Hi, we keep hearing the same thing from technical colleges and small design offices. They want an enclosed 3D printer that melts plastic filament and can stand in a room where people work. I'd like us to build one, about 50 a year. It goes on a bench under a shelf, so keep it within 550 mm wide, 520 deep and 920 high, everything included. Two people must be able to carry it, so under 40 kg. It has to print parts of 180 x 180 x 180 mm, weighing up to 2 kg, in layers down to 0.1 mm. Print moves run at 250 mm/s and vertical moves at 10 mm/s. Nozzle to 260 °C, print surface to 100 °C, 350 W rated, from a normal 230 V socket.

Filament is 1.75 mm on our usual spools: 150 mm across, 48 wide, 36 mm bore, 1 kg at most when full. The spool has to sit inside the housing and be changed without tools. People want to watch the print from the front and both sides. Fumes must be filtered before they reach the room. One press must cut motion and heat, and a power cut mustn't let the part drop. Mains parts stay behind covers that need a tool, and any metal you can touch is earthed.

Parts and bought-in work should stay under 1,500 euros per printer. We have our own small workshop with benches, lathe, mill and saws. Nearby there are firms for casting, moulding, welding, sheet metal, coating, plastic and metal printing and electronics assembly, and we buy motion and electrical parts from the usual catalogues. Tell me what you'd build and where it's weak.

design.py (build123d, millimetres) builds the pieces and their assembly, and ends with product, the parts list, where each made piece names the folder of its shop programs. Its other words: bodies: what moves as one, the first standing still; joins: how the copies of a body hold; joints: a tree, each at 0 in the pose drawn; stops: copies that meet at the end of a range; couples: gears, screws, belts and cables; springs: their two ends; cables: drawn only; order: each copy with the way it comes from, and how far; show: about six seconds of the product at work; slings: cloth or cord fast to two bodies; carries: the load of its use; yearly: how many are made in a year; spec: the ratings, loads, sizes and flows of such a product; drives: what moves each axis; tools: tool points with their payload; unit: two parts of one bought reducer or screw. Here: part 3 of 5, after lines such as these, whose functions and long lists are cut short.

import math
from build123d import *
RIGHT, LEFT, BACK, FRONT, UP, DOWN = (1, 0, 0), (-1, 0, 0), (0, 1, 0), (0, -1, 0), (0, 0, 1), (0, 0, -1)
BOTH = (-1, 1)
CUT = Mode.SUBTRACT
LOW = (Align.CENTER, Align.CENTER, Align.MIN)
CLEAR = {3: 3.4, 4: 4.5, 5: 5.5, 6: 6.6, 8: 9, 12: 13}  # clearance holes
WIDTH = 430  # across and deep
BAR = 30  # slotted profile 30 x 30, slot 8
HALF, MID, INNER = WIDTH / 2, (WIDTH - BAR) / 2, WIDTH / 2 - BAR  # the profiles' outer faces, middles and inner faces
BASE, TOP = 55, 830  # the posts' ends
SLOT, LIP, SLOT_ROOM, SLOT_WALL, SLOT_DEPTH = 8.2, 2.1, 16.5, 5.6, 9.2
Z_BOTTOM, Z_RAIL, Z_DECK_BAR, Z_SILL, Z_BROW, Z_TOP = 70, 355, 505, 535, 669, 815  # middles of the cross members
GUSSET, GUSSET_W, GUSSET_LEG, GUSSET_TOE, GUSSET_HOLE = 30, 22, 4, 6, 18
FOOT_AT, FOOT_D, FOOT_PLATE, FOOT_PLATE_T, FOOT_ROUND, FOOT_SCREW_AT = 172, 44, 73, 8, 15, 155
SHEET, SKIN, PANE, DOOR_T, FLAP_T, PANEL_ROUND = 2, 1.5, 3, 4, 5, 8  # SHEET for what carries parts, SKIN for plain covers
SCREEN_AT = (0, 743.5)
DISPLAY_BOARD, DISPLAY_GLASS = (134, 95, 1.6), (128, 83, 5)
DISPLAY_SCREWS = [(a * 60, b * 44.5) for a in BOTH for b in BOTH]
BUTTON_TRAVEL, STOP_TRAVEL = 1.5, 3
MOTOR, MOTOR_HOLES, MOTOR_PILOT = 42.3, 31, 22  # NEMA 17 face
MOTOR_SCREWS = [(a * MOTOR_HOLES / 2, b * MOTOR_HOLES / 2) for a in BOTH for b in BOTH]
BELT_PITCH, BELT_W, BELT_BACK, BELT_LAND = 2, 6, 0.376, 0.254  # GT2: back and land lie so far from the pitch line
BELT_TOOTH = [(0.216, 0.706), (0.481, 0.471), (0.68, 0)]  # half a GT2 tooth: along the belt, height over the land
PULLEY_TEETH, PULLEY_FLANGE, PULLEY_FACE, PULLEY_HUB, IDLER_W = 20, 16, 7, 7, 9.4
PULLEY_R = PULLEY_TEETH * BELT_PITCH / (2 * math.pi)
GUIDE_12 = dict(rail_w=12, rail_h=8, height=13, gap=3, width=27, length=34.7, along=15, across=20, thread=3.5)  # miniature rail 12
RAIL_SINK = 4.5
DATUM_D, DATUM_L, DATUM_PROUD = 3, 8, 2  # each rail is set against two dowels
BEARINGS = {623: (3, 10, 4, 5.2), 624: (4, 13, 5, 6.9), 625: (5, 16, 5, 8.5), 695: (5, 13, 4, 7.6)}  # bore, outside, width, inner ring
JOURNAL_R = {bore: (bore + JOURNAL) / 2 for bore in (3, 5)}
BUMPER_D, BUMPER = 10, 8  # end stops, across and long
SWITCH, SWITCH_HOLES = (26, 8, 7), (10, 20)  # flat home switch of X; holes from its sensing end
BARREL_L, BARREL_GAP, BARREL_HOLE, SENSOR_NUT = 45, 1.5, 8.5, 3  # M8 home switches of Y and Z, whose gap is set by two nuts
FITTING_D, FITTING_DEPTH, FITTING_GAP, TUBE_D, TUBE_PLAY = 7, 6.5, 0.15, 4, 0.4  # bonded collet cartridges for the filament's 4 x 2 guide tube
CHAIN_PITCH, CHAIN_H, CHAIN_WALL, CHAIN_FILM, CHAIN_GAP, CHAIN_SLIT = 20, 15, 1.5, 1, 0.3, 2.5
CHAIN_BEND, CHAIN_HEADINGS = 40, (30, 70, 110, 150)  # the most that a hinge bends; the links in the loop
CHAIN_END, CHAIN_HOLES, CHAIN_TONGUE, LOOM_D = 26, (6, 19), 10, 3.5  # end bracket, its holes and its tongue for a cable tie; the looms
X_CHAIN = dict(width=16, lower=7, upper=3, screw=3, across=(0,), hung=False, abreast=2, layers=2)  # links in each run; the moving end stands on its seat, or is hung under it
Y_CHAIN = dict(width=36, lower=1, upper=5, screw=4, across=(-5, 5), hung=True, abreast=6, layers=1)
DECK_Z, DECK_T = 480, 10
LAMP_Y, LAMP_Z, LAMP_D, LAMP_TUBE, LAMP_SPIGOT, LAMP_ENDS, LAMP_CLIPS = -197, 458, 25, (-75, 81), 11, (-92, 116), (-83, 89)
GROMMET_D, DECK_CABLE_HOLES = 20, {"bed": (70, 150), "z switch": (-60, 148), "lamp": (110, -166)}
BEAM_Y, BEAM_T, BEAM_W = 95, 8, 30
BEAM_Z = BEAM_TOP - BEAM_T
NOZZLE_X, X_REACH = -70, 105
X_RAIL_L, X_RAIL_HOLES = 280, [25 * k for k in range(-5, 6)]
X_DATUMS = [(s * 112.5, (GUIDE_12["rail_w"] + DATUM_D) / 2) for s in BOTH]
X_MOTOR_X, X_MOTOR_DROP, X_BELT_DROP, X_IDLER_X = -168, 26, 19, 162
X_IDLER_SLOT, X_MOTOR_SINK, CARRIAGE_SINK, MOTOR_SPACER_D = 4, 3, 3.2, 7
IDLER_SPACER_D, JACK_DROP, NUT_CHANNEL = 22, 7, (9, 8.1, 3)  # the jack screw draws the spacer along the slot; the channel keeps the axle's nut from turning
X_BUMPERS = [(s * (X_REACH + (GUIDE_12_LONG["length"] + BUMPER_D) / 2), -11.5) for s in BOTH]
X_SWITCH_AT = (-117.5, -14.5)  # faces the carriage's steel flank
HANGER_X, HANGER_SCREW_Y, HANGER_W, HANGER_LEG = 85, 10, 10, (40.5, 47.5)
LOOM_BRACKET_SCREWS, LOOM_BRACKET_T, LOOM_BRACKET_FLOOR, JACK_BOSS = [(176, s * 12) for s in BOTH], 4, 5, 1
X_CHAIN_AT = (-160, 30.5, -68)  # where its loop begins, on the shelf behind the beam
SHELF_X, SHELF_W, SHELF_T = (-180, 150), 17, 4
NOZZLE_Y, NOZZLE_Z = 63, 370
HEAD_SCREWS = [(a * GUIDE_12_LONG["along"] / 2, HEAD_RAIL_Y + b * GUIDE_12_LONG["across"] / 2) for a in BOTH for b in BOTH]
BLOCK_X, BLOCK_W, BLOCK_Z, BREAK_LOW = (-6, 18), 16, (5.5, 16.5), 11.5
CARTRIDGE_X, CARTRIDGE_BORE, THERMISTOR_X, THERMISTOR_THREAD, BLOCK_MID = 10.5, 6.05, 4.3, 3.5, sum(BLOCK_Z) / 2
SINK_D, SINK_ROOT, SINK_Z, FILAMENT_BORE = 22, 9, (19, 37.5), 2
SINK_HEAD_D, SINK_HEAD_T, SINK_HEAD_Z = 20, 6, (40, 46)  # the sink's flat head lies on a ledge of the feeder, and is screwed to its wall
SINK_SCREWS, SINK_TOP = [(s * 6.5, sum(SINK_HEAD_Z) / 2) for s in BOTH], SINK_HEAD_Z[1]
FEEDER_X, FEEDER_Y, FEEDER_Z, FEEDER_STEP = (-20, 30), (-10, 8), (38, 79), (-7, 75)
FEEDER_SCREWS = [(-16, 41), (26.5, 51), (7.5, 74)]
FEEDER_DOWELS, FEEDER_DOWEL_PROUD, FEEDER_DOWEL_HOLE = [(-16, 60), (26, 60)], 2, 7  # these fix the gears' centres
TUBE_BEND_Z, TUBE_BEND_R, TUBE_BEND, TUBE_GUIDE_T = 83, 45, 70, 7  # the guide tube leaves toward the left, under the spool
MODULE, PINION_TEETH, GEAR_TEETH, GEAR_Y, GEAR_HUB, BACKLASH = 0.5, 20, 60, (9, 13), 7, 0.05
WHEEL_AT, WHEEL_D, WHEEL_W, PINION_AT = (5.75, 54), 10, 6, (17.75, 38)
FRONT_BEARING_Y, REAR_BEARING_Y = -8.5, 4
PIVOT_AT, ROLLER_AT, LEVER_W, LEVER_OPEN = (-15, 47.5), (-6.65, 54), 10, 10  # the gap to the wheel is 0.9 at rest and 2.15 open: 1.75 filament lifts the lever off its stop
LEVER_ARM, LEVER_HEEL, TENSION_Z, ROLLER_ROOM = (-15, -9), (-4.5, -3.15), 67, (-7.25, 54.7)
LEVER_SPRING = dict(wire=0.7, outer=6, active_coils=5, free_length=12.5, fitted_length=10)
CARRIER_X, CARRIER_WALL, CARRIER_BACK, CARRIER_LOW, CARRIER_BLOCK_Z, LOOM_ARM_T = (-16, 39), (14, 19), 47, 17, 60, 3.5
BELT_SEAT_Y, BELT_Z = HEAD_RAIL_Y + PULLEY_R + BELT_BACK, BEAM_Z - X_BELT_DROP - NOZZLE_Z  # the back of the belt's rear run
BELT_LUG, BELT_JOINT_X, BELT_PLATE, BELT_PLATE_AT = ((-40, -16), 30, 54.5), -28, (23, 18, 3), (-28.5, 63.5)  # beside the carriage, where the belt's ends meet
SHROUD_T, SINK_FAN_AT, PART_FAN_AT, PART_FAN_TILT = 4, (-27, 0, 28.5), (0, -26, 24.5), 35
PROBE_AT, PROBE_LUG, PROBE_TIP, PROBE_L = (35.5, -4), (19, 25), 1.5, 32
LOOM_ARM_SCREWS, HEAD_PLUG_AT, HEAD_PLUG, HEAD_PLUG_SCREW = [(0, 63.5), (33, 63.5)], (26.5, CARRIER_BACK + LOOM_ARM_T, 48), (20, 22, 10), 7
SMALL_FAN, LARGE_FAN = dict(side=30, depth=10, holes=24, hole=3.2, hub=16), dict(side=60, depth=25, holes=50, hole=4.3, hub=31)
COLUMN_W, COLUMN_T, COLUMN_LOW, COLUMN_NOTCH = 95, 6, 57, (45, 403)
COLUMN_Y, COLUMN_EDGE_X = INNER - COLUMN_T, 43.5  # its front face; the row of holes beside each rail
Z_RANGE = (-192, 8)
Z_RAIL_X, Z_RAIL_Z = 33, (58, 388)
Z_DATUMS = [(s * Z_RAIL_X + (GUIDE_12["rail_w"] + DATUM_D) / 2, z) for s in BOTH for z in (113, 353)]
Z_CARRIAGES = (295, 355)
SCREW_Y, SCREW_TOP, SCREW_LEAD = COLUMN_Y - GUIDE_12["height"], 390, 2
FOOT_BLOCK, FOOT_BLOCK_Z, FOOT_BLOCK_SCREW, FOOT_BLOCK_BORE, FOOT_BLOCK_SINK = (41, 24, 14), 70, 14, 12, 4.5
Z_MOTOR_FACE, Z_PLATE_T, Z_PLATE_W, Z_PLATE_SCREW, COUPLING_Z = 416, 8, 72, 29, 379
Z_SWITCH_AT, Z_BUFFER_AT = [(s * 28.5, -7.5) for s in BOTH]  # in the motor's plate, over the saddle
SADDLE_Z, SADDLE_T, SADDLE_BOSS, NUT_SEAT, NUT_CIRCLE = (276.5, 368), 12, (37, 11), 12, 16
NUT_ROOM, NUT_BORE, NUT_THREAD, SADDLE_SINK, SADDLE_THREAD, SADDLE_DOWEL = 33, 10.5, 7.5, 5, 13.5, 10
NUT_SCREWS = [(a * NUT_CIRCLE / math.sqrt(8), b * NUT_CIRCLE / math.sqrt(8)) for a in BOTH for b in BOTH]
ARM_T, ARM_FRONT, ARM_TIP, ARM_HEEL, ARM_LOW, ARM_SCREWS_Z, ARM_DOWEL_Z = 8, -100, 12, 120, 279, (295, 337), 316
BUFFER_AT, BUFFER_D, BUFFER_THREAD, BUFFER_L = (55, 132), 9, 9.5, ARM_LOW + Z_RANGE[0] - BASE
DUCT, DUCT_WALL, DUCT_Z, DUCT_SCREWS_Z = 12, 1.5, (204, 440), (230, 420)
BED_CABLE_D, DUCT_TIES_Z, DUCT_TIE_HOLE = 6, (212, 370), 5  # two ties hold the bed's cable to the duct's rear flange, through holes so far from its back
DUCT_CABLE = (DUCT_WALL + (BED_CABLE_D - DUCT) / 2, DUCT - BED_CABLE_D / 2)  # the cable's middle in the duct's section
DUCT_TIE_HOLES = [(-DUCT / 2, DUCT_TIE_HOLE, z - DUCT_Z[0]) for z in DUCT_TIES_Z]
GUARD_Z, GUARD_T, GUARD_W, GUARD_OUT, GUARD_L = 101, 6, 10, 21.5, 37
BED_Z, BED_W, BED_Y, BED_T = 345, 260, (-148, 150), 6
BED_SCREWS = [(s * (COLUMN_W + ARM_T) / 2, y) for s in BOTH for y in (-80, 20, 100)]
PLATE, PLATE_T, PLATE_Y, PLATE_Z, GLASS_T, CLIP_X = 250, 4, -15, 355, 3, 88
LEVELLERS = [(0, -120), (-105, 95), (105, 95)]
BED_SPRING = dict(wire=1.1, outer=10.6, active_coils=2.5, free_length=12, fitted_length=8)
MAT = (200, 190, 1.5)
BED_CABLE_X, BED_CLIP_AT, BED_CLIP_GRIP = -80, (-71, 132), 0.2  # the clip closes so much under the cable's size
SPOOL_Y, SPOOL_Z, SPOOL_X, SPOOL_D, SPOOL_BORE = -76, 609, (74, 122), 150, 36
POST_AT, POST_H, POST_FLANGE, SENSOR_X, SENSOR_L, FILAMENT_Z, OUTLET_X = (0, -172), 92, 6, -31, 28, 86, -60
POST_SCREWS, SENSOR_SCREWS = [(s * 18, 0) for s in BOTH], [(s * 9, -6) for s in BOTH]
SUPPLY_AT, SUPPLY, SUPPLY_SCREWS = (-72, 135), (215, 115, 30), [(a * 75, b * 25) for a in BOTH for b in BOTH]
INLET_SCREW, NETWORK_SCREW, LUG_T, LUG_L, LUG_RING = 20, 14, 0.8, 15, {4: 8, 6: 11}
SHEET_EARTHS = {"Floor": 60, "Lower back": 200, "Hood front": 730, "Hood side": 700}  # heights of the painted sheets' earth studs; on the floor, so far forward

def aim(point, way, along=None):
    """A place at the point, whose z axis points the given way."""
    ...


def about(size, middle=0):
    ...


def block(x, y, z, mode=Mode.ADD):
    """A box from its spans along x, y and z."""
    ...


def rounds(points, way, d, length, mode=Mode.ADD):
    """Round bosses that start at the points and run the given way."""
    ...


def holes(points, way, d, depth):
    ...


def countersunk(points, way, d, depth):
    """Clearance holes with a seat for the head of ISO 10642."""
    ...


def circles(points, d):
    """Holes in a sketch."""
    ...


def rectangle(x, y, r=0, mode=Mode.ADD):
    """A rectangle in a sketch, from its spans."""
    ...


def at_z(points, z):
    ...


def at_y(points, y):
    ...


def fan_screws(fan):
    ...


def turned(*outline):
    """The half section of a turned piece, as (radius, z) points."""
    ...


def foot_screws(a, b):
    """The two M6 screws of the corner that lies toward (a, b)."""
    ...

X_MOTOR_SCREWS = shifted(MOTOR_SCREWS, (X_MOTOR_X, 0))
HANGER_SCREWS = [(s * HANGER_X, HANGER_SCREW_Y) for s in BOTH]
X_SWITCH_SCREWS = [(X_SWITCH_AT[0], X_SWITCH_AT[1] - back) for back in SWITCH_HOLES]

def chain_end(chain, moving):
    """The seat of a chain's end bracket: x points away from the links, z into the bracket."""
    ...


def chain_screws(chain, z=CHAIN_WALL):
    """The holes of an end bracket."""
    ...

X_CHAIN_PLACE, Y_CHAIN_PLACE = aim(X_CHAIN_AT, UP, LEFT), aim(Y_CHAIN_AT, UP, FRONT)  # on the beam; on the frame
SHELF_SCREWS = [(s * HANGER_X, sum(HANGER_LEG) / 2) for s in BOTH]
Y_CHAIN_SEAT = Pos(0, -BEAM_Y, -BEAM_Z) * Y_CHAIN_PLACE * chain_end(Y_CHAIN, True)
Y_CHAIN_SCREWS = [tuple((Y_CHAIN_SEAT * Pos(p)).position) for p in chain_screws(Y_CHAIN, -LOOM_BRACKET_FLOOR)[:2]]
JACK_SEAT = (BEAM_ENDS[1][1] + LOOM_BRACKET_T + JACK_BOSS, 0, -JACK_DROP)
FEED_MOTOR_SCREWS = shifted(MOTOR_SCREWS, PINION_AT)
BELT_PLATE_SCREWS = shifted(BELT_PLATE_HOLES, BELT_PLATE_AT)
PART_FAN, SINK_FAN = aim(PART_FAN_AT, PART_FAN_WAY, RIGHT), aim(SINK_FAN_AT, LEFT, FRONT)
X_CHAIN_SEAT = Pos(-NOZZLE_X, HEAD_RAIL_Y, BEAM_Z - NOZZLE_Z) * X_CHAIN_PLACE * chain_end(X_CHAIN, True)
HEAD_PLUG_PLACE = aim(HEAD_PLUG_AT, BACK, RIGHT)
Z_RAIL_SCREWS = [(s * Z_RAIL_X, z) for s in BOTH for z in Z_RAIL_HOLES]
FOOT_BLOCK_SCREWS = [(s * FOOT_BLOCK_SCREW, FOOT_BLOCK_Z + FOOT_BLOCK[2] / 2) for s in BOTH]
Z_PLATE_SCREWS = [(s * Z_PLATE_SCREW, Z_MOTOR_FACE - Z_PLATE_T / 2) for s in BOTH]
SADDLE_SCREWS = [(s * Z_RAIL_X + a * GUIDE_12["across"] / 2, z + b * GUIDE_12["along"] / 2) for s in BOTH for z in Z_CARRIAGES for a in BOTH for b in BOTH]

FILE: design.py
def make_grommet(plate, lip, width=GROMMET_D, length=GROMMET_D):
    """For a round or oval hole in a plate whose face is at z = 0: waist, flange, the lip that is pushed through, and the bore."""
    with BuildPart() as grommet:
        for grow, low, high, mode in ((0, -plate, 0, Mode.ADD), (5, 0, 2, Mode.ADD), (2 * lip, -plate - 2, -plate, Mode.ADD), (-5, -plate - 2, 2, CUT)):
            with BuildSketch(Plane.XY.offset(low)):
                if length > width:
                    SlotOverall(length + grow, width + grow, rotation=90)
                else:
                    Circle((width + grow) / 2)
            extrude(amount=high - low, mode=mode)
    return grommet.part


def make_spool():
    width = SPOOL_X[1] - SPOOL_X[0]
    with BuildPart() as spool:
        revolve(turned((SPOOL_BORE / 2, 0), (SPOOL_D / 2, 0), (SPOOL_D / 2, 4), (38, 4), (38, width - 4), (SPOOL_D / 2, width - 4), (SPOOL_D / 2, width), (SPOOL_BORE / 2, width)), Axis.Z)
    return spool.part


def make_glass():
    with BuildPart() as glass:
        with BuildSketch():
            RectangleRounded(PLATE, PLATE, 2)
        extrude(amount=GLASS_T)
    return glass.part

def make_glass_clip():
    """Grips plate and glass; their edge is at y = 0."""
    with BuildPart() as clip:
        block(about(14), (-0.4, 5), (-0.4, PLATE_T + GLASS_T + 0.4))
        block(about(14), (0, 5), (0.02, PLATE_T + GLASS_T - 0.02), CUT)
    return clip.part


def make_p_clip():
    """For a 6 mm cable along y; it hangs under its seat."""
    with BuildPart() as clip:
        block((-9, 4), about(9), (-1.5, 0))
        rounds([(-9, -4.5, -4.5)], BACK, 9, 9)
        holes([(-9, -4.5, -4.5)], BACK, BED_CABLE_D - BED_CLIP_GRIP, 9)
        holes([(0, 0, 0)], DOWN, CLEAR[3], 1.5)
    return clip.part


def chain_links(chain):
    """Each link's place on the line of the hinges, and its length, from the fixed end bracket to the moving one."""
    at = Vector(-chain["lower"] * CHAIN_PITCH - CHAIN_END, CHAIN_H / 2)
    headings = [0] * chain["lower"] + list(CHAIN_HEADINGS) + [180] * chain["upper"]
    links = []
    for heading, length in [(0, CHAIN_END), *[(heading, CHAIN_PITCH) for heading in headings], (180, CHAIN_END)]:
        links.append((Pos(at) * Rot(0, 0, heading), length))
        at += Vector(length, 0).rotate(Axis.Z, heading)
    return links


def bundle(chain):
    """What a chain's cables take up: across, and over the seat."""
    return about(chain["abreast"] * LOOM_D), about(chain["layers"] * LOOM_D, CHAIN_H / 2)


def make_chain(chain):
    """The origin is under the hinge where its loop begins; the loop reaches toward x. Cables are pressed in through the slit."""
    half, gap, links, inside = CHAIN_H / 2, CHAIN_GAP / 2, chain_links(chain), chain["width"] - 2 * CHAIN_WALL
    wedge, free = gap + half * math.tan(math.radians(CHAIN_BEND / 2)), [place for place, _ in links[1:-1]]
    across, (tongue, _) = bundle(chain)
    with BuildPart() as band:
        with BuildSketch(Plane.XZ):  # side walls: they butt when the run is straight, and close their wedges in the loop
            for place, length in links:
                with Locations(place):
                    Polygon((gap, -half), (length - gap, -half), (length - gap, 0), (length - wedge, half), (wedge, half), (gap, 0), align=None)
            with Locations(*[place for place, _ in links[1:]]):
                Circle(CHAIN_FILM / 2)
        extrude(amount=chain["width"] / 2, both=True)
        block(about(4 * WIDTH), about(inside), about(WIDTH), CUT)
        with BuildSketch(Plane.XZ):  # inner crossbars
            with Locations(*[place * Pos(CHAIN_PITCH / 2, half - CHAIN_WALL / 2) for place in free]):
                Rectangle(8, CHAIN_WALL)
        extrude(amount=inside / 2, both=True)
        block(about(4 * WIDTH), about(CHAIN_SLIT), about(WIDTH), CUT)
        with BuildSketch(Plane.XZ):  # outer crossbars
            with Locations(*[place * Pos(CHAIN_PITCH / 2, CHAIN_WALL / 2 - half) for place in free]):
                Rectangle(CHAIN_PITCH - 4, CHAIN_WALL)
        extrude(amount=inside / 2, both=True)
        for moving in (False, True):
            with Locations(chain_end(chain, moving)):
                block((3, CHAIN_END - 1), about(inside), (0, CHAIN_WALL))
                block((CHAIN_END - 1 - CHAIN_WALL, CHAIN_END - 1), across, (0, tongue))
                block((CHAIN_END - 2, CHAIN_END + CHAIN_TONGUE), across, (tongue - CHAIN_WALL, tongue))
                holes(chain_screws(chain, 0), UP, CLEAR[chain["screw"]], CHAIN_WALL)
    return band.part


def make_cable_tie(chain):
    """Round the tongue of a chain's end bracket and its cables."""
    across, (low, high) = bundle(chain)
    with BuildPart() as tie:
        with BuildSketch(Plane.YZ.offset(CHAIN_END + CHAIN_TONGUE / 2)):
            rectangle((across[0] - 1, across[1] + 1), (low - CHAIN_WALL - 1, high + 1), 1.2)
            rectangle(across, (low - CHAIN_WALL, high), mode=CUT)
        extrude(amount=1.25, both=True)
        block(about(4, CHAIN_END + CHAIN_TONGUE / 2), (across[1] + 0.5, across[1] + 4), about(4, CHAIN_H / 2))  # its head
    return tie.part


def make_duct_tie():
    """Through the duct's rear flange, and round its edge and the bed's cable."""
    x, y = DUCT_CABLE
    with BuildPart() as tie:
        with BuildSketch():
            for strap, mode in ((1, Mode.ADD), (0, CUT)):
                rectangle((-DUCT / 2 - strap, x), about(BED_CABLE_D + 2 * strap, y), mode=mode)
                with Locations(DUCT_CABLE):
                    Circle(BED_CABLE_D / 2 + strap, mode=mode)
        extrude(amount=1.25, both=True)
        block((-DUCT / 2 - 4, -DUCT / 2 - 0.5), about(4, y), about(4))  # its head
    return tie.part


# ================================================================ bought drive parts
def motor_slice(top, high):
    with BuildSketch(Plane.XY.offset(top)) as outline:
        Rectangle(MOTOR, MOTOR)
        chamfer(outline.vertices(), 4.5)
    extrude(outline.sketch, -high)


def make_motor_caps(motor):
    with BuildPart() as caps:
        motor_slice(0, motor["front"])
        motor_slice(motor["rear"] - motor["length"], motor["rear"])
        rounds([(0, 0, 0)], UP, MOTOR_PILOT, 2)
        holes([(0, 0, 2)], DOWN, 5.2, motor["front"] + 1)
        holes(at_z(MOTOR_SCREWS, 0), DOWN, 3, 4.5)
        block(about(16), (-MOTOR / 2 - 4, -MOTOR / 2), (-motor["length"], 6 - motor["length"]))  # socket, JST PH 6
    return caps.part


def make_motor_stator(motor):
    with BuildPart() as stator:
        motor_slice(-motor["front"], motor["length"] - motor["front"] - motor["rear"])
    return stator.part


def make_motor_shaft(motor):
    with BuildPart() as shaft:
        rounds([(0, 0, 1.2 - motor["front"])], UP, 5, motor["shaft"] + motor["front"] - 1.2)
        chamfer(shaft.edges().group_by(Axis.Z)[-1], 0.3)
        block((2, 3), about(5), (motor["shaft"] - 15, motor["shaft"]), CUT)  # flat
    return shaft.part


def toothed_wheel():
    """The teeth and flanges of a GT2 pulley, about the belt's middle."""
    tip = PULLEY_R - BELT_LAND
    with BuildSketch() as teeth:
        Circle(tip)
        with PolarLocations(tip, PULLEY_TEETH):
            Polygon((0.3, -0.72), (0.3, 0.72), (-0.45, 0.52), (-0.75, 0.25), (-0.75, -0.25), (-0.45, -0.52), align=None, mode=CUT)
    extrude(teeth.sketch, PULLEY_FACE / 2, both=True)
    for s in BOTH:
        rounds([(0, 0, s * PULLEY_FACE / 2)], (0, 0, s), PULLEY_FLANGE, 1)


HUB_SCREW_Z = PULLEY_FACE / 2 + 1 + PULLEY_HUB / 2


def make_pulley(bore):
    with BuildPart() as pulley:
        toothed_wheel()
        rounds([(0, 0, PULLEY_FACE / 2 + 1)], UP, PULLEY_FLANGE, PULLEY_HUB)
        Hole(bore / 2)
        for way in (RIGHT, BACK):
            holes([(0, 0, HUB_SCREW_Z)], way, 3, PULLEY_FLANGE)
    return pulley.part


def make_idler():
    with BuildPart() as idler:
        toothed_wheel()
        Hole(3.85)
    return idler.part


def make_belt(span):
    """A GT2 belt round two pulleys, at the origin and at x = span."""
    arc = math.pi * PULLEY_R

    def point(s, h):  # s along the loop, h outside the pitch line
        if s >= span + arc:
            x, y = point(s - span - arc, h)
            return span - x, -y
        turn = max(s - span, 0) / PULLEY_R
        return min(s, span) + (PULLEY_R + h) * math.sin(turn), (PULLEY_R + h) * math.cos(turn)

    tooth = [(-u, h) for u, h in BELT_TOOTH[::-1]] + BELT_TOOTH
    teeth = [point((k + 0.5) * BELT_PITCH + u, -BELT_LAND - h) for k in range(round(2 * (span + arc) / BELT_PITCH)) for u, h in tooth]
    with BuildSketch() as back:
        with Locations((span / 2, 0)):
            SlotCenterToCenter(span, 2 * (PULLEY_R + BELT_BACK))
    with BuildPart() as belt:
        extrude(Face(back.wire(), [Wire.make_polygon(teeth)]).moved(Pos(0, 0, -BELT_W / 2)), BELT_W, dir=UP)
    return belt.part


def rail_section(guide, play=0):
    w, waist, h = guide["rail_w"] / 2 + play, guide["rail_w"] / 2 - 1 + play, guide["rail_h"]
    half = [(w, -play), (w, 0.45 * h), (waist, 0.58 * h), (waist, 0.68 * h), (w, 0.8 * h), (w, h + play)]
    with BuildSketch(Plane.YZ) as section:
        Polygon(*half, *[(-y, z) for y, z in half[::-1]], align=None)
    return section.sketch


def make_rail(guide, length, screws):
    with BuildPart() as rail:
        extrude(rail_section(guide), length / 2, both=True)
        with Locations(*[(x, 0, guide["rail_h"]) for x in screws]):
            CounterBoreHole(1.75, 3, RAIL_SINK)
    return rail.part


def carriage_holes(guide):
    return [(a * guide["along"] / 2, b * guide["across"] / 2, guide["height"]) for a in BOTH for b in BOTH]


def make_carriage(guide):
    with BuildPart() as carriage:
        block(about(guide["length"] - 13), about(guide["width"]), (guide["gap"], guide["height"]))
        block(about(guide["length"]), about(guide["width"] - 0.8), (guide["gap"], guide["height"] - 0.5))  # end caps and wipers
        extrude(rail_section(guide, 0.05), guide["length"], both=True, mode=CUT)
        holes(carriage_holes(guide), DOWN, 3, guide["thread"])
    return carriage.part


SCREW_FOOT = FOOT_BLOCK_Z + FOOT_BLOCK[2]


def make_lead_screw():
    with BuildPart() as screw:
        revolve(turned((0, -5), (2.2, -5), (JOURNAL_R[5], -4.7), (JOURNAL_R[5], 0), (4, 0), (4, SCREW_TOP - SCREW_FOOT - 0.5), (3.5, SCREW_TOP - SCREW_FOOT), (0, SCREW_TOP - SCREW_FOOT)), Axis.Z)
    return screw.part


def make_lead_nut():
    with BuildPart() as nut:
        revolve(turned((4.05, -5), (5.1, -5), (5.1, -3.5), (11, -3.5), (11, 0), (5.1, 0), (5.1, 10), (4.05, 10)), Axis.Z)
        holes(at_z(NUT_SCREWS, 0), DOWN, 3.5, 3.5)
        holes(at_z(NUT_SCREWS, -3.5), DOWN, 5.8, 1.5)
    return nut.part


COUPLING_SCREWS = [(4, 4), (2, 21)]  # where the tips bear: on the lead screw, and on the motor shaft's flat


def make_coupling():
    with BuildPart() as coupling:
        revolve(turned((4, 0), (9.5, 0), (9.5, 25), (2.5, 25), (2.5, 12), (4, 12)), Axis.Z)
        for k in range(4):  # slits that make it flexible
            block((-(-1) ** k * 3, (-1) ** k * 10), about(20), about(0.6, 9.5 + 2 * k), CUT)
        holes([(0, 0, z) for _, z in COUPLING_SCREWS], RIGHT, 4, 9.5)
    return coupling.part


# ================================================================ bought parts of the head
def make_nozzle():
    with BuildPart() as nozzle:
        revolve(turned((0.2, 0), (0.5, 0), (2.2, 2), (3, 2), (3, BREAK_LOW), (FILAMENT_BORE / 2, BREAK_LOW), (FILAMENT_BORE / 2, 2), (0.2, 0.8)), Axis.Z)
        with BuildSketch(Plane.XY.offset(2)):
            RegularPolygon(3.5, 6, major_radius=False)
            Circle(2, mode=CUT)
        extrude(amount=3)
    return nozzle.part


def make_thermistor():
    with BuildPart() as stud:
        with BuildSketch():
            RegularPolygon(2.5, 6, major_radius=False, rotation=30)
        extrude(amount=4)
        rounds([(0, 0, 0)], DOWN, 3, 2.7)
    return stud.part


def make_push_in_fitting():
    """A cartridge with a collet; its seat's mouth is at z = 0."""
    with BuildPart() as fitting:
        revolve(turned((0, -FITTING_DEPTH), (FITTING_D / 2 - 0.4, -FITTING_DEPTH), (FITTING_D / 2, 0.4 - FITTING_DEPTH), (FITTING_D / 2, 0), (4, 0), (4, 1), (2.8, 1), (2.8, 2), (3.8, 2), (3.8, 3), (0, 3)), Axis.Z)
        Hole(1.25)
        holes([(0, 0, 0.5 - FITTING_DEPTH)], UP, TUBE_D + 0.05, 2 * FITTING_DEPTH)
    return fitting.part


def make_barrel(length):
    """Probe or home switch in an M8 x 1 barrel; it senses at z = 0."""
    with BuildPart() as barrel:
        Cylinder(4, length, align=LOW)
    return barrel.part


def make_sensor_nut():
    """M8 x 1."""
    with BuildPart() as nut:
        with BuildSketch():
            RegularPolygon(5.5, 6, major_radius=False, rotation=30)
            Circle(4, mode=CUT)
        extrude(amount=SENSOR_NUT)
    return nut.part


def make_fan_frame(fan):
    """It blows toward -z."""
    with BuildPart() as frame:
        with BuildSketch():
            RectangleRounded(fan["side"], fan["side"], 0.42 * (fan["side"] - fan["holes"]))
            Circle(fan["side"] / 2 - 1.3, mode=CUT)
            circles(fan_screws(fan), fan["hole"])
        extrude(amount=fan["depth"])
        with BuildSketch():  # the motor's base and its struts
            Circle(fan["hub"] / 2)
            with PolarLocations(fan["side"] / 4, 3, 90):
                Rectangle(fan["side"] / 2 - 1, 2.5)
        extrude(amount=1.8)
        rounds([(0, 0, 0)], UP, 3, fan["depth"] - 2)
    return frame.part


def make_fan_rotor(fan):
    low, high, tip = 2.2, fan["depth"] - 0.5, fan["side"] / 2 - 1.8
    with BuildPart() as rotor:
        with PolarLocations(tip / 2 + fan["hub"] / 4, 7):
            with Locations((0, 0, (low + high) / 2)):
                Box(tip - fan["hub"] / 2 + 3, 1.5 * (high - low), 0.8, rotation=(40, 0, 0))
        rounds([(0, 0, low)], UP, 2 * tip, high - low, Mode.INTERSECT)
        rounds([(0, 0, low)], UP, fan["hub"], high - low)
        holes([(0, 0, low)], UP, 3.1, high - low - 1)
    return rotor.part


# ================================================================ bought electrics
def make_home_switch():
    """Its sensing end is the origin; it lies along x."""
    with BuildPart() as switch:
        block((0, SWITCH[0]), about(SWITCH[1]), (0, SWITCH[2]))
        holes([(x, 0, 0) for x in SWITCH_HOLES], UP, 3.2, SWITCH[2])
    return switch.part


def make_heater_mat():
    with BuildPart() as mat:
        block(about(MAT[0]), about(MAT[1]), (-MAT[2], 0))
        block(about(26, BED_CABLE_X), (35, 60), (-11, 0))  # covers thermistor, thermal fuse and the leads' joints
    return mat.part


def make_lamp():
    with BuildPart() as lamp:
        rounds([(LAMP_TUBE[0], 0, 0)], RIGHT, LAMP_D, LAMP_TUBE[1] - LAMP_TUBE[0])
        rounds([(LAMP_ENDS[0], 0, 0)], RIGHT, LAMP_SPIGOT, LAMP_ENDS[1] - LAMP_ENDS[0])
    return lamp.part


def make_run_out_sensor():
    """The filament runs along x through the origin."""
    with BuildPart() as sensor:
        block(about(SENSOR_L), about(10), (-9, 4))
        holes([(-SENSOR_L / 2, 0, 0)], RIGHT, 2.5, SENSOR_L)
        holes(at_y(SENSOR_SCREWS, -5), BACK, 3.2, 10)
    return sensor.part


def make_display():
    """The glass's face is at z = 0."""
    back = -DISPLAY_GLASS[2] - DISPLAY_BOARD[2]
    with BuildPart() as display:
        block(about(DISPLAY_GLASS[0]), about(DISPLAY_GLASS[1]), (-DISPLAY_GLASS[2], 0))
        block(about(DISPLAY_BOARD[0]), about(DISPLAY_BOARD[1]), (back, -DISPLAY_GLASS[2]))
        block(about(30), about(12), (back - 7, back))  # sockets for power, serial line and network
        holes(at_z(DISPLAY_SCREWS, back), UP, 2.6, DISPLAY_BOARD[2])
    return display.part


def make_button_body():
    with BuildPart() as body:
        revolve(turned((0, -18), (5, -18), (5, -12), (6, -12), (6, 0), (7, 0), (7, 0.7), (6.4, 1.5), (5.55, 1.5), (5.55, -1 - BUTTON_TRAVEL), (0, -1 - BUTTON_TRAVEL)), Axis.Z)
        for s in BOTH:
            block(about(0.5, s * 2.5), about(2.2), (-23, -18))  # solder tabs
    return body.part


def make_button_cap():
    with BuildPart() as cap:
        rounds([(0, 0, -1)], UP, 11, 2.8)
        fillet(cap.edges().group_by(Axis.Z)[-1], 0.3)
    return cap.part


def make_panel_nut(d, flats):
    with BuildPart() as nut:
        with BuildSketch():
            RegularPolygon(flats / 2, 6, major_radius=False)
            Circle(d / 2, mode=CUT)
        extrude(amount=3)
    return nut.part


def make_stop_body():
    with BuildPart() as body:
        revolve(turned((0, -28), (7.5, -28), (7.5, -10), (8, -10), (8, 0), (10, 0), (10, 6), (9, 7), (6.55, 7), (6.55, -4), (0, -4)), Axis.Z)
        for s in BOTH:
            block(about(0.5, s * 3), about(2.8), (-34, -28))  # solder tabs
    return body.part


def make_stop_head():
    with BuildPart() as head:
        rounds([(0, 0, 7 + STOP_TRAVEL)], UP, 19, 8)
        fillet(head.edges().group_by(Axis.Z)[-1], 2)
        rounds([(0, 0, 0)], UP, 13, 7 + STOP_TRAVEL)
    return head.part


SUPPLY_TERMINALS = {name: (SUPPLY[0] / 2 - 8.5, 9.5 * k - 49.75, 19.5) for k, name in enumerate(("L", "N", "PE", "minus 1", "minus 2", "minus 3", "plus 1", "plus 2", "plus 3"))}


def make_supply():
    edge = SUPPLY[0] / 2 - 17
    with BuildPart() as supply:
        block((-SUPPLY[0] / 2, edge), about(SUPPLY[1]), (0, SUPPLY[2]))
        block(about(SUPPLY[0]), about(SUPPLY[1]), (0, 1.5))
        block((edge, edge + 15), about(87, -11.75), (0, 17))
        for k in range(len(SUPPLY_TERMINALS) + 1):
            block((edge, edge + 15), about(1.5, 9.5 * k - 54.5), (17, 25))
        rounds(SUPPLY_TERMINALS.values(), DOWN, 6.6, 2.5)
        with Locations((26, 0, SUPPLY[2])):
            with GridLocations(8, 26, 14, 4):
                Box(3, 22, 2, mode=CUT)  # vents
        holes([(-70, 0, SUPPLY[2])], DOWN, 58, 1)  # fan
        holes(at_z(SUPPLY_SCREWS, 0), UP, 4, 5)
    return supply.part


INLET_TABS = {"L": (-4, 17.5), "N": (4, 17.5), "PE": (0, -11.5)}


def make_inlet():
    with BuildPart() as inlet:
        with BuildSketch():
            RectangleRounded(31, 51.5, 2)
            with Locations(*[(s * INLET_SCREW, 0) for s in BOTH]):
                Circle(5)
            make_hull()
        extrude(amount=3)
        with BuildSketch():
            RectangleRounded(27.1, 47.1, 2.3)
        extrude(amount=-24)
        with BuildSketch(Plane.XY.offset(3)):
            with Locations((0, -13.5)):
                Polygon((-12.3, -8.3), (12.3, -8.3), (12.3, 3.3), (7.3, 8.3), (-7.3, 8.3), (-12.3, 3.3), align=None)  # IEC 60320 C14
        extrude(amount=-16.5, mode=CUT)
        for x, y in ((-7, -15.5), (7, -15.5), (0, -11.5)):
            block(about(2, x), about(4, y), (-13.5, 1.5))
        for x, y in INLET_TABS.values():
            block(about(0.8, x), about(4.8, y), (-32, -24))
        block(about(24), about(8), (3, 3.6))  # fuse drawer
        block(about(17.6), about(12.6, 14), (3, 5.5))  # rocker
        countersunk([(s * INLET_SCREW, 0, 3) for s in BOTH], DOWN, 3, 3)
    return inlet.part


def make_earth_lug(d):
    """Ring terminal; its barrel points along x."""
    with BuildPart() as lug:
        with BuildSketch():
            Circle(LUG_RING[d] / 2)
            rectangle((0, 8), about(3))
            Circle(d / 2 + 0.15, mode=CUT)
        extrude(amount=LUG_T)
        rounds([(7, 0, 1.8)], RIGHT, 3.6, LUG_L - 7)
    return lug.part


def make_network_socket():
    """Sits behind the panel, whose inner face is at z = 0."""
    with BuildPart() as socket:
        with BuildSketch():
            SlotCenterToCenter(2 * NETWORK_SCREW, 9)
            Rectangle(20, 18)
        extrude(amount=-8)
        block(about(20), about(18), (-30, 0))
        block(about(12), about(8.5), (-14, 0), CUT)  # RJ45
        holes([(s * NETWORK_SCREW, 0, 0) for s in BOTH], DOWN, 3, 7)
    return socket.part


def make_head_plug():
    """Joins the head's short leads to its looms."""
    with BuildPart() as plug:
        Box(*HEAD_PLUG, align=LOW)
        holes([(0, s * HEAD_PLUG_SCREW, 0) for s in BOTH], UP, 3.2, HEAD_PLUG[2])
    return plug.part


# ================================================================ where each copy stands, in the order of assembly
PLACES, BODIES, JOINS = {}, {"frame": []}, []
WORLD, DECK, BEAM, HEAD = Location(), Pos(0, 0, DECK_Z), Pos(0, BEAM_Y, BEAM_Z), Pos(NOZZLE_X, NOZZLE_Y, NOZZLE_Z)
FRONT_WALL, BACK_WALL = aim((0, -HALF, 0), FRONT, RIGHT), aim((0, HALF, 0), BACK, LEFT)  # x across, y up, z outward
SIDE_WALLS = [aim((-HALF, 0, 0), LEFT, FRONT), aim((HALF, 0, 0), RIGHT, BACK)]
UNDERSIDE = aim((0, 0, BASE), DOWN, RIGHT)  # the floor's inner face, with y toward the front
COLUMN, SCREW_AXIS = aim((0, COLUMN_Y, 0), FRONT, RIGHT), Pos(0, SCREW_Y, 0)
SCREEN = FRONT_WALL * Pos(*SCREEN_AT, SHEET)
DUCT_PLACE = aim((COLUMN_W / 2, INNER - COLUMN_T / 2, DUCT_Z[0]), UP, FRONT)


def point_of(frame, point):
    return [round(v, 3) + 0 for v in (frame * Pos(point)).position]


def way_of(frame, way):
    return [round(v, 4) + 0 for v in (frame * Pos(way)).position - frame.position]


def put(piece, places, way=UP, travel=40, frame=WORLD, body="frame", **how):
    """Sets copies of a piece at their places in a frame, and gives the step that fits them."""
    known = PLACES.setdefault(piece, [])
    names = [f"{piece}-{len(known) + k + 1}" for k in range(len(places))]
    known += [frame * (place if isinstance(place, Location) else Pos(place)) for place in places]
    BODIES.setdefault(body, []).extend(names)
    return {"put": names, **(how if {"path", "in_place"} & set(how) else {"from": way_of(frame, way), "travel": travel, **how})}


def joined(step, to, how="press"):
    """The step's copies are joined to this one."""
    JOINS.extend([name, to, how] for name in step["put"])
    return step


def datums(points, way, plate, frame, body="frame"):
    """Dowels that stand out of a plate's face."""
    return joined(put("Dowel 3x8", [aim((*p, 0), way) * Pos(0, 0, DATUM_PROUD - DATUM_L) for p in points], way, 10, frame, body), plate)


def chain_tie(axis, chain, place, moving, body):
    """The looms are tied to the tongue at each end of a chain."""
    return joined(put(f"{axis} chain tie", [chain_end(chain, moving)], frame=place, body=body, in_place="tied"), f"{axis} chain-1", "tie")


def unit(bodies, place, way=UP, travel=40, frame=WORLD):
    """The parts of a bought unit, each on its body, in one step."""
    steps = [put(piece, [place], way, travel, frame, body) for piece, body in bodies.items()]
    return {**steps[0], "put": [name for step in steps for name in step["put"]]}


def screws(piece, points, way, frame=WORLD, body="frame", travel=None, then=()):
    """Screws or nuts that bear at the points, with their heads the given way; then: the further moves that lead out of the product."""
    travel = travel or (float(piece.rpartition("x")[2]) if "screw" in piece else 12) + 2
    moves = {"path": [way_of(frame, travel * Vector(way)), *map(list, then)]} if then else {}
    return put(piece, [aim(p, way) for p in points], way, travel, frame, body, **moves)


def slot_nuts(d, points, way, frame=WORLD):
    """Hammer nuts under points on a profile's face: each drops into the slot and turns a quarter."""
    steps = []
    for point in points:
        at, out = Vector(point_of(frame, point)), Vector(way_of(frame, way))
        slot = UP if min(abs(at.X), abs(at.Y)) >= INNER else RIGHT if abs(at.Y) >= INNER else BACK
        steps.append(put(f"Hammer nut M{d}", [aim(at - LIP * out, out, slot)], out, 10, turn={"at": list(at), "axis": list(out), "angle": 90}))
    return steps


def group(name, steps, way=UP, travel=100):
    """Steps that are done on the bench, and the step that fits the result."""
    return [{"group": name, "steps": steps}, {"put": ["@" + name], "from": list(way), "travel": travel}]


def bearing(size, place, way, inner, outer, frame=WORLD):
    return unit({f"Bearing {size} inner ring": inner, f"Bearing {size} outer ring": outer}, place, way, 20, frame)


def motor(kind, place, way, body, rotor, frame=WORLD, turn=0):
    steps = [unit({f"{kind} caps": body, f"{kind} stator": body}, place, way, 26, frame), put(f"{kind} shaft", [place * Rot(0, 0, turn)], way, 26, frame, rotor)]
    return {**steps[0], "put": steps[0]["put"] + steps[1]["put"]}


def pulley(bore, place, way, travel, rotor, frame=WORLD):
    """On a motor's shaft one set screw bears on the flat."""
    return [put(f"Pulley {bore}", [place], way, travel, frame, rotor),
            screws("Set screw M3x4", [(bore / 2 + 4 - 0.5 * (bore == 5), 0, HUB_SCREW_Z)], RIGHT, frame * place, rotor),
            screws("Set screw M3x4", [(0, bore / 2 + 4, HUB_SCREW_Z)], BACK, frame * place, rotor)]


def fan(kind, place, way, body, rotor, frame=WORLD):
    return unit({f"{kind} frame": body, f"{kind} rotor": rotor}, place, way, 30, frame)


def member(wall, z):
    """A cross member with its end screws started."""
    return [put("Cross member", [aim((0, z, -BAR / 2), RIGHT, UP)], frame=wall),
            *[screws("Button screw M8x20", [(s * (INNER + LIP), z, -BAR / 2)], (s, 0, 0), wall) for s in BOTH]]


def members(walls, z):
    """The screws' heads slide down the posts' slots, and are tightened through the key holes."""
    return [step for wall in walls for step in group(f"member {len(PLACES.get('Cross member', [])) + 1}", member(wall, z), UP, TOP - z + BAR)]


def gusset(corner, one_leg, other_leg, on_profiles=True):
    at = aim(corner, one_leg, other_leg)
    out = (math.copysign(40, corner[0]), 0, 0) if abs(corner[0]) == MID else (0, math.copysign(40, corner[1]), 0)
    nuts = slot_nuts(6, [(GUSSET_HOLE, 0, 0)], UP, at) + slot_nuts(6, [(0, 0, GUSSET_HOLE)], RIGHT, at) if on_profiles else []
    return [*nuts, put("Gusset", [WORLD], (0.7071, 0, 0.7071), 10, at), screws("Cap screw M6x12", [(GUSSET_HOLE, 0, GUSSET_LEG)], UP, at, travel=30, then=[out]),
            screws("Cap screw M6x12" if on_profiles else "Cap screw M6x10", [(GUSSET_LEG, 0, GUSSET_HOLE)], RIGHT, at, travel=30, then=[out])]


def panel(piece, wall, low, thickness, points):
    sheet = put(piece, [(0, low, 0)], frame=wall)
    steps = [sheet]
    if piece in SHEET_EARTHS:
        height = SHEET_EARTHS[piece]
        steps = [*sheet_seat(wall, height), *group(f"earthed {sheet['put'][0]}", sheet_stud(sheet, wall, height), way_of(wall, UP), 40)]
    return [*slot_nuts(6, at_z(points, 0), UP, wall), *steps, screws("Flanged screw M6x10", at_z(points, thickness), UP, wall)]


def barrel_switch(point, tip, plate, frame=WORLD):
    """Looks down through a plate that spans these heights, between its two nuts."""
    return [put("Barrel switch", [(*point, tip)], UP, 35, frame), put("Sensor nut", [(*point, plate[0] - SENSOR_NUT)], DOWN, plate[0] - tip + 1, frame),
            put("Sensor nut", [(*point, plate[1])], UP, tip + BARREL_L - plate[1] + 1, frame)]


def bumpers(points, way, frame, body="frame"):
    return [put("Bumper", [aim(p, way) for p in points], way, 20, frame, body), screws("Button screw M4x16", [Vector(p) + BUMPER * Vector(way) for p in points], way, frame, body)]


WALLS = [FRONT_WALL, BACK_WALL, *SIDE_WALLS]
QUARTERS = [Rot(0, 0, 90 * k) for k in range(4)]
TOOTH_HALF = 180 / PULLEY_TEETH
Y_CHAIN_FOOT = Y_CHAIN_PLACE * chain_end(Y_CHAIN, False)
Y_CHAIN_FOOT_SCREWS = [point_of(Y_CHAIN_FOOT, p) for p in chain_screws(Y_CHAIN, 0)[::2]]  # the holes over the slot


def lower_frame():
    steps = [put("Post", [(a * MID, b * MID, BASE) for a in BOTH for b in BOTH]), *members(WALLS, Z_BOTTOM), *members(SIDE_WALLS, Z_RAIL)]
    for a in BOTH:
        for b in BOTH:
            steps += gusset((a * INNER, b * MID, Z_BOTTOM + BAR / 2), UP, (-a, 0, 0))
            steps += gusset((a * MID, b * INNER, Z_BOTTOM + BAR / 2), UP, (0, -b, 0))
            steps += gusset((a * MID, b * INNER, Z_RAIL - BAR / 2), DOWN, (0, -b, 0))
            steps += slot_nuts(6, at_z(foot_screws(a, b), BASE), DOWN)
    floor = put("Floor", [(0, 0, BASE - SHEET)], DOWN, 20)
    steps += [*sheet_seat(UNDERSIDE, SHEET_EARTHS["Floor"]), *group("floor", sheet_stud(floor, UNDERSIDE, SHEET_EARTHS["Floor"]), DOWN, 20)]
    under = BASE - SHEET - FOOT_PLATE_T
    for quarter in QUARTERS:
        steps += [put("Foot plate", [(FOOT_AT, FOOT_AT, under)], DOWN, 20, quarter), screws("Button screw M8x20", [(MID, MID, under)], DOWN, quarter),
                  screws("Button screw M6x16", at_z(foot_screws(1, 1), under), DOWN, quarter),
                  unit({"Levelling foot": "frame", "Levelling foot pad": "frame"}, (FOOT_AT, FOOT_AT, 0), DOWN, 40, quarter),
                  put("Washer M12", [(FOOT_AT, FOOT_AT, BASE)], frame=quarter), put("Nut M12", [(FOOT_AT, FOOT_AT, BASE + 2.5)], frame=quarter)]
    return [*steps, put("Buffer post", [(*BUFFER_AT, BASE)]), screws("Button screw M4x10", [(*BUFFER_AT, BASE - SHEET)], DOWN), *slot_nuts(4, Y_CHAIN_FOOT_SCREWS, UP)]

def column_with_bed():
    rail_mid, plate_top, nut_z = sum(Z_RAIL_Z) / 2, PLATE_Z + PLATE_T, SADDLE_Z[0] + NUT_SEAT
    saddle = [put("Saddle", [(0, 0, SADDLE_Z[0])], frame=SCREW_AXIS, body="bed"), put("Lead nut", [(0, 0, nut_z)], DOWN, 30, SCREW_AXIS, "bed"),
              screws("Cap screw M3x10", at_z(NUT_SCREWS, nut_z - 3.5), DOWN, SCREW_AXIS, "bed")]
    drive = [put("Z motor plate", [(0, 0, Z_MOTOR_FACE - Z_PLATE_T)], frame=SCREW_AXIS), motor("Axis motor", aim((0, 0, Z_MOTOR_FACE), DOWN, FRONT), UP, "frame", "z rotor", SCREW_AXIS),
             screws("Cap screw M3x12", at_z(MOTOR_SCREWS, Z_MOTOR_FACE - Z_PLATE_T), DOWN, SCREW_AXIS),
             put("Buffer post", [aim((*Z_BUFFER_AT, Z_MOTOR_FACE - Z_PLATE_T), DOWN)], DOWN, 20, SCREW_AXIS), screws("Button screw M4x16", [(*Z_BUFFER_AT, Z_MOTOR_FACE)], UP, SCREW_AXIS),
             *barrel_switch(Z_SWITCH_AT, SADDLE_Z[1] + Z_RANGE[1] + BARREL_GAP, (Z_MOTOR_FACE - Z_PLATE_T, Z_MOTOR_FACE), SCREW_AXIS)]
    plate = [put("Heated plate", [(0, PLATE_Y, PLATE_Z)], body="bed"), screws("Countersunk screw M4x25", at_z(LEVELLERS, plate_top), UP, body="bed"),
             screws("Lock nut M4", at_z(LEVELLERS, PLATE_Z), DOWN, body="bed", travel=25), put("Heater mat", [(0, PLATE_Y, PLATE_Z)], DOWN, body="bed")]
    steps = [put("Column", [(0, COLUMN_LOW, -COLUMN_T)], frame=COLUMN), datums(Z_DATUMS, UP, "Column-1", COLUMN),
             put("Z rail", [aim((s * Z_RAIL_X, rail_mid, 0), UP, BACK) for s in BOTH], frame=COLUMN),
             screws("Cap screw M3x8", at_z(Z_RAIL_SCREWS, GUIDE_12["rail_h"] - RAIL_SINK), UP, COLUMN, travel=15),
             *[put("Z carriage", [aim((s * Z_RAIL_X, z, 0), UP, BACK) for s in BOTH], BACK, Z_RAIL_Z[1] - z + 20, COLUMN, "bed") for z in Z_CARRIAGES],
             put("Foot block", [(0, SCREW_Y, FOOT_BLOCK_Z)], FRONT), screws("Cap screw M4x25", at_z(FOOT_BLOCK_SCREWS, FOOT_BLOCK[1] - FOOT_BLOCK_SINK), UP, COLUMN, travel=32),
             bearing(625, (0, SCREW_Y, SCREW_FOOT - BEARINGS[625][2]), UP, "z rotor", "frame"),
             *group("saddle", saddle, FRONT, 40), screws("Cap screw M3x10", at_y(SADDLE_SCREWS, SADDLE_SINK - SADDLE_T), FRONT, SCREW_AXIS, "bed", 18),
             put("Lead screw", [(0, SCREW_Y, SCREW_FOOT)], UP, 320, body="z rotor"),
             put("Coupling", [aim((0, SCREW_Y, COUPLING_Z), UP, FRONT)], body="z rotor"),
             *group("z drive", drive, UP, 90), screws("Cap screw M4x16", at_z(Z_PLATE_SCREWS, -COLUMN_T), DOWN, COLUMN),
             screws("Set screw M4x5", [(0, -r - 5, COUPLING_Z + z) for r, z in COUPLING_SCREWS], FRONT, SCREW_AXIS, "z rotor", 12)]
    for s in BOTH:
        side, out = s * COLUMN_W / 2, (s, 0, 0)
        steps += [put("Dowel 4x16", [aim((side - s * 8, -SADDLE_T / 2, ARM_DOWEL_Z), out)], out, 20, SCREW_AXIS, "bed"),
                  put("Bed arm", [aim((min(side, side + s * ARM_T), 0, BED_Z), RIGHT, BACK)], out, 20, SCREW_AXIS, "bed"),
                  screws("Button screw M5x20", [(side + s * ARM_T, -SADDLE_T / 2, z) for z in ARM_SCREWS_Z], out, SCREW_AXIS, "bed")]
    return [*steps, put("Bed carrier", [(0, 0, BED_Z)], body="bed"), screws("Countersunk screw M4x12", at_z(BED_SCREWS, BED_Z + BED_T), UP, body="bed"),
            put("Bed spring", at_z(LEVELLERS, PLATE_Z - BED_SPRING["fitted_length"]), body="bed"), *group("heated plate", plate, UP, 25),
            screws("Knurled nut M4", at_z(LEVELLERS, BED_Z), DOWN, body="bed"),
            put("Glass", [(0, PLATE_Y, plate_top)], body="bed"),
            *[put("Glass clip", [(s * CLIP_X, -PLATE / 2, 0) for s in BOTH], FRONT, 10, Pos(0, PLATE_Y, PLATE_Z) * turn, "bed") for turn in QUARTERS[::2]],
            put("P-clip", [(*BED_CLIP_AT, BED_Z)], DOWN, body="bed"), screws("Cap screw M3x6", [(*BED_CLIP_AT, BED_Z - 1.5)], DOWN, body="bed"),
            put("Cable duct", [DUCT_PLACE], RIGHT),
            screws("Button screw M3x6", [(COLUMN_W / 2 + DUCT_WALL, INNER - COLUMN_T / 2, z) for z in DUCT_SCREWS_Z], RIGHT, travel=20),
            put("Cable guard", [(COLUMN_W / 2, INNER - COLUMN_T / 2, GUARD_Z)], RIGHT),
            screws("Cap screw M3x25", [(COLUMN_W / 2 + GUARD_OUT, INNER - COLUMN_T / 2, GUARD_Z + GUARD_T / 2)], RIGHT)]


def head():
    """Built up on its carriage."""
    to_pinion = (PINION_AT[0] - WHEEL_AT[0], 0, PINION_AT[1] - WHEEL_AT[1])
    spring_end = LEVER_ARM[0] - LEVER_SPRING["fitted_length"]
    lever = [put("Feeder lever", at_y([PIVOT_AT], 0), frame=HEAD, body="lever"),
             bearing(624, aim(*at_y([ROLLER_AT], -BEARINGS[624][2] / 2), BACK), RIGHT, "lever", "roller", HEAD),
             put("Dowel 4x10", [aim(*at_y([ROLLER_AT], -LEVER_W / 2), BACK)], FRONT, 15, HEAD, "lever")]
    hot_end = [put("Heater block", [WORLD], frame=HEAD, body="head"), put("Heat break", [WORLD], UP, 15, HEAD, "head"), put("Nozzle", [WORLD], DOWN, 15, HEAD, "head"),
               put("Cartridge heater", [aim((CARTRIDGE_X, -BLOCK_W / 2, BLOCK_MID), BACK)], BACK, 25, HEAD, "head"),
               screws("Set screw M3x4", [(CARTRIDGE_X + 3 + 4, 0, BLOCK_MID)], RIGHT, HEAD, "head"),
               put("Thermistor", [aim((THERMISTOR_X, BLOCK_W / 2, BLOCK_MID), BACK, RIGHT)], BACK, 10, HEAD, "head"), put("Heat sink", [WORLD], UP, 20, HEAD, "head")]
    feeder = [put("Feeder", [WORLD], frame=HEAD, body="head"),
              joined(put("Insert M3", [aim(p, FRONT) for p in at_y(SINK_SCREWS, SINK_HEAD_T / 2)], FRONT, 20, HEAD, "head"), "Feeder-1"),  # the knurled inserts are melted in
              joined(put("Insert M3", [aim((LEVER_ARM[1], 0, TENSION_Z), LEFT)], LEFT, 20, HEAD, "head"), "Feeder-1"),
              joined(put("Push-in fitting", [(0, 0, FEEDER_Z[1])], UP, 10, HEAD, "head"), "Feeder-1", "glue"),
              bearing(623, aim(*at_y([WHEEL_AT], FRONT_BEARING_Y), BACK), BACK, "feed wheel", "head", HEAD),
              put("Feed wheel", [aim(*at_y([WHEEL_AT], 0), BACK)], BACK, 25, HEAD, "feed wheel"),
              bearing(695, aim(*at_y([WHEEL_AT], REAR_BEARING_Y), BACK), BACK, "feed wheel", "head", HEAD),
              put("Feed gear", [aim(*at_y([WHEEL_AT], GEAR_Y[0]), BACK, to_pinion)], BACK, 10, HEAD, "feed wheel"),
              *group("lever", lever, LEFT, 25), put("Dowel 3x16", [aim(*at_y([PIVOT_AT], FEEDER_Y[0] + 1), BACK)], FRONT, 20, HEAD, "head"),
              put("Lever spring", [aim((spring_end, 0, TENSION_Z), RIGHT)], LEFT, 20, HEAD, "head"), put("Washer M3", [aim((spring_end, 0, TENSION_Z), LEFT)], LEFT, 10, HEAD, "head"),
              screws("Cap screw M3x20", [(spring_end - 0.5, 0, TENSION_Z)], LEFT, HEAD, "head"),
              *group("hot end", hot_end, FRONT, 25), screws("Cap screw M3x10", at_y(SINK_SCREWS, -SINK_HEAD_T / 2), FRONT, HEAD, "head", 20)]
    drive = [motor("Feed motor", aim(*at_y([PINION_AT], CARRIER_WALL[1]), FRONT, UP), BACK, "head", "feed rotor", HEAD),
             put("Pinion", [aim(*at_y([PINION_AT], GEAR_Y[0]), BACK, to_pinion) * Rot(0, 0, 180 / PINION_TEETH)], FRONT, 20, HEAD, "feed rotor")]
    carrier = [put("Head carrier", [WORLD], frame=HEAD, body="head"),
               joined(put("Insert M3", [aim(p, BACK) for p in at_y(BELT_PLATE_SCREWS, BELT_SEAT_Y)], BACK, 15, HEAD, "head"), "Head carrier-1"),
               joined(put("Dowel 3x8", [aim(p, BACK) for p in at_y(FEEDER_DOWELS, FEEDER_Y[1] - FEEDER_DOWEL_PROUD)], FRONT, 10, HEAD, "head"), "Head carrier-1")]
    steps = [*group("carrier", carrier, DOWN, 20), screws("Button screw M3x14", at_z(HEAD_SCREWS, CARRIER_BLOCK_Z + 2), DOWN, HEAD, "head", 35),
             *group("feed drive", drive, BACK, 30), screws("Button screw M3x6", at_y(FEED_MOTOR_SCREWS, CARRIER_WALL[1] - 3), FRONT, HEAD, "head", 16),
             *group("feeder", feeder, FRONT, 30), put("Tube guide", [WORLD], FRONT, 20, HEAD, "head"),
             screws("Tapping screw 2.9x32", at_y(FEEDER_SCREWS[2:], FEEDER_Y[0] - TUBE_GUIDE_T), FRONT, HEAD, "head"),
             put("Fan shroud", [WORLD], FRONT, 35, HEAD, "head"), screws("Tapping screw 2.9x32", at_y(FEEDER_SCREWS[:2], FEEDER_Y[0] - SHROUD_T), FRONT, HEAD, "head")]
    for seat, rotor in ((SINK_FAN, "sink fan"), (PART_FAN, "part fan")):
        steps += [fan("Head fan", WORLD, UP, "head", rotor, HEAD * seat), screws("Tapping screw 2.9x16", at_z(fan_screws(SMALL_FAN)[1:3], SMALL_FAN["depth"]), UP, HEAD * seat, "head")]
    return [*steps, put("Probe", [(*PROBE_AT, PROBE_TIP)], DOWN, 30, HEAD, "head"),
            put("Sensor nut", [(*PROBE_AT, PROBE_LUG[0] - SENSOR_NUT)], DOWN, 20, HEAD, "head"), put("Sensor nut", [(*PROBE_AT, PROBE_LUG[1])], UP, 9, HEAD, "head"),
            put("Loom arm", [WORLD], BACK, 20, HEAD, "head"), screws("Tapping screw 2.9x9.5", at_y(LOOM_ARM_SCREWS, CARRIER_BACK + LOOM_ARM_T), BACK, HEAD, "head", 30),
            put("Head plug", [HEAD_PLUG_PLACE], BACK, 20, HEAD, "head"),
            screws("Tapping screw 2.9x16", [(0, s * HEAD_PLUG_SCREW, HEAD_PLUG[2]) for s in BOTH], UP, HEAD * HEAD_PLUG_PLACE, "head")]


def chains():
    """Both hang from the beam; the Y chain's other end is screwed down when the gantry is in the frame."""
    x_place, shelf_low = BEAM * X_CHAIN_PLACE, X_CHAIN_AT[2] - SHELF_T
    return [put("X chain", [x_place], BACK, 30, body="beam"), screws("Tapping screw 2.9x9.5", chain_screws(X_CHAIN), UP, HEAD * X_CHAIN_SEAT, "head", 25),
            put("Chain shelf", [(0, 0, shelf_low)], DOWN, 20, BEAM, "beam"), screws("Button screw M3x6", chain_screws(X_CHAIN), UP, x_place * chain_end(X_CHAIN, False), "beam", 80),
            put("Loom hanger", [(s * HANGER_X, 0, BEAM_T) for s in BOTH], UP, 80, BEAM, "beam"), screws("Cap screw M3x10", at_z(HANGER_SCREWS, BEAM_T + 4), UP, BEAM, "beam"),
            screws("Tapping screw 2.9x13", at_z(SHELF_SCREWS, shelf_low), DOWN, BEAM, "beam"),
            put("Y chain", [Y_CHAIN_PLACE], DOWN, 20), screws("Button screw M4x10", Y_CHAIN_SCREWS, UP, BEAM, "beam", 20),
            screws("Nut M4", chain_screws(Y_CHAIN)[:2], UP, BEAM * Y_CHAIN_SEAT, "beam", 16)]


def chain_ties():
    return [chain_tie("X", X_CHAIN, BEAM * X_CHAIN_PLACE, False, "beam"), chain_tie("X", X_CHAIN, BEAM * X_CHAIN_PLACE, True, "head"),
            chain_tie("Y", Y_CHAIN, Y_CHAIN_PLACE, False, "frame"), chain_tie("Y", Y_CHAIN, Y_CHAIN_PLACE, True, "beam")]


def duct_ties():
    """The bed's cable is tied into its duct, so that only the loop behind the column moves."""
    return joined(put("Duct tie", [(0, 0, z) for _, _, z in DUCT_TIE_HOLES], frame=DUCT_PLACE, in_place="tied"), "Cable duct-1", "tie")


def beam_with_head():
    idler_low = -X_BELT_DROP - IDLER_W / 2
    face = aim((X_MOTOR_X, 0, -X_MOTOR_DROP), UP, BACK)
    drive = [motor("Axis motor", face, DOWN, "beam", "x rotor", BEAM, TOOTH_HALF), *pulley(5, face * Pos(0, 0, X_MOTOR_DROP - X_BELT_DROP) * Rot(0, 0, TOOTH_HALF), UP, 30, "x rotor", BEAM)]
    return [put("Beam", [WORLD], frame=BEAM, body="beam"), datums(X_DATUMS, DOWN, "Beam-1", BEAM, "beam"), put("X rail", [aim((0, 0, 0), DOWN, RIGHT)], DOWN, 20, BEAM, "beam"),
            screws("Cap screw M3x10", [(x, 0, RAIL_SINK - GUIDE_12["rail_h"]) for x in X_RAIL_HOLES], DOWN, BEAM, "beam", 16),
            put("X carriage", [aim((NOZZLE_X, 0, 0), DOWN, RIGHT)], LEFT, 100, BEAM, "head"),
            *bumpers(at_z(X_BUMPERS, 0), DOWN, BEAM, "beam"), put("Home switch", [aim((*X_SWITCH_AT, 0), DOWN, FRONT)], DOWN, 20, BEAM, "beam"),
            screws("Cap screw M3x12", at_z(X_SWITCH_SCREWS, -SWITCH[2]), DOWN, BEAM, "beam"),
            put("Motor spacer", at_z(X_MOTOR_SCREWS, -X_MOTOR_DROP), DOWN, 20, BEAM, "beam"), *group("x drive", drive, DOWN, 40),
            screws("Cap screw M3x35", at_z(X_MOTOR_SCREWS, BEAM_T - X_MOTOR_SINK), UP, BEAM, "beam", 40),
            screws("Lock nut M5", [(X_IDLER_X, 0, BEAM_T - NUT_CHANNEL[2])], UP, BEAM, "beam"), put("Idler spacer", [aim((X_IDLER_X, 0, 0), DOWN, RIGHT)], DOWN, 35, BEAM, "beam"),
            unit({"Idler": "x idler", "Idler hub": "beam"}, Pos(X_IDLER_X, 0, -X_BELT_DROP) * Rot(0, 0, TOOTH_HALF), DOWN, 20, BEAM),
            screws("Button screw M5x35", [(X_IDLER_X, 0, idler_low)], DOWN, BEAM, "beam"),
            put("Loom bracket", [WORLD], DOWN, 20, BEAM, "beam"), screws("Cap screw M3x10", at_z(LOOM_BRACKET_SCREWS, -LOOM_BRACKET_T), DOWN, BEAM, "beam", 25),
            screws("Cap screw M3x20", [JACK_SEAT], RIGHT, BEAM, "beam", 40),
            *head(), put("X belt", [(X_MOTOR_X, 0, -X_BELT_DROP)], frame=BEAM, body="beam", in_place="wound"),
            put("Belt plate", [aim(*at_y([BELT_PLATE_AT], BELT_SEAT_Y), BACK, LEFT)], frame=HEAD, body="head", path=[[0, 2, 0], [0, 0, -20], [0, 40, 0]]),
            screws("Cap screw M3x8", at_y(BELT_PLATE_SCREWS, BELT_SEAT_Y + BELT_PLATE[2]), BACK, HEAD, "head", 40), *chains()]
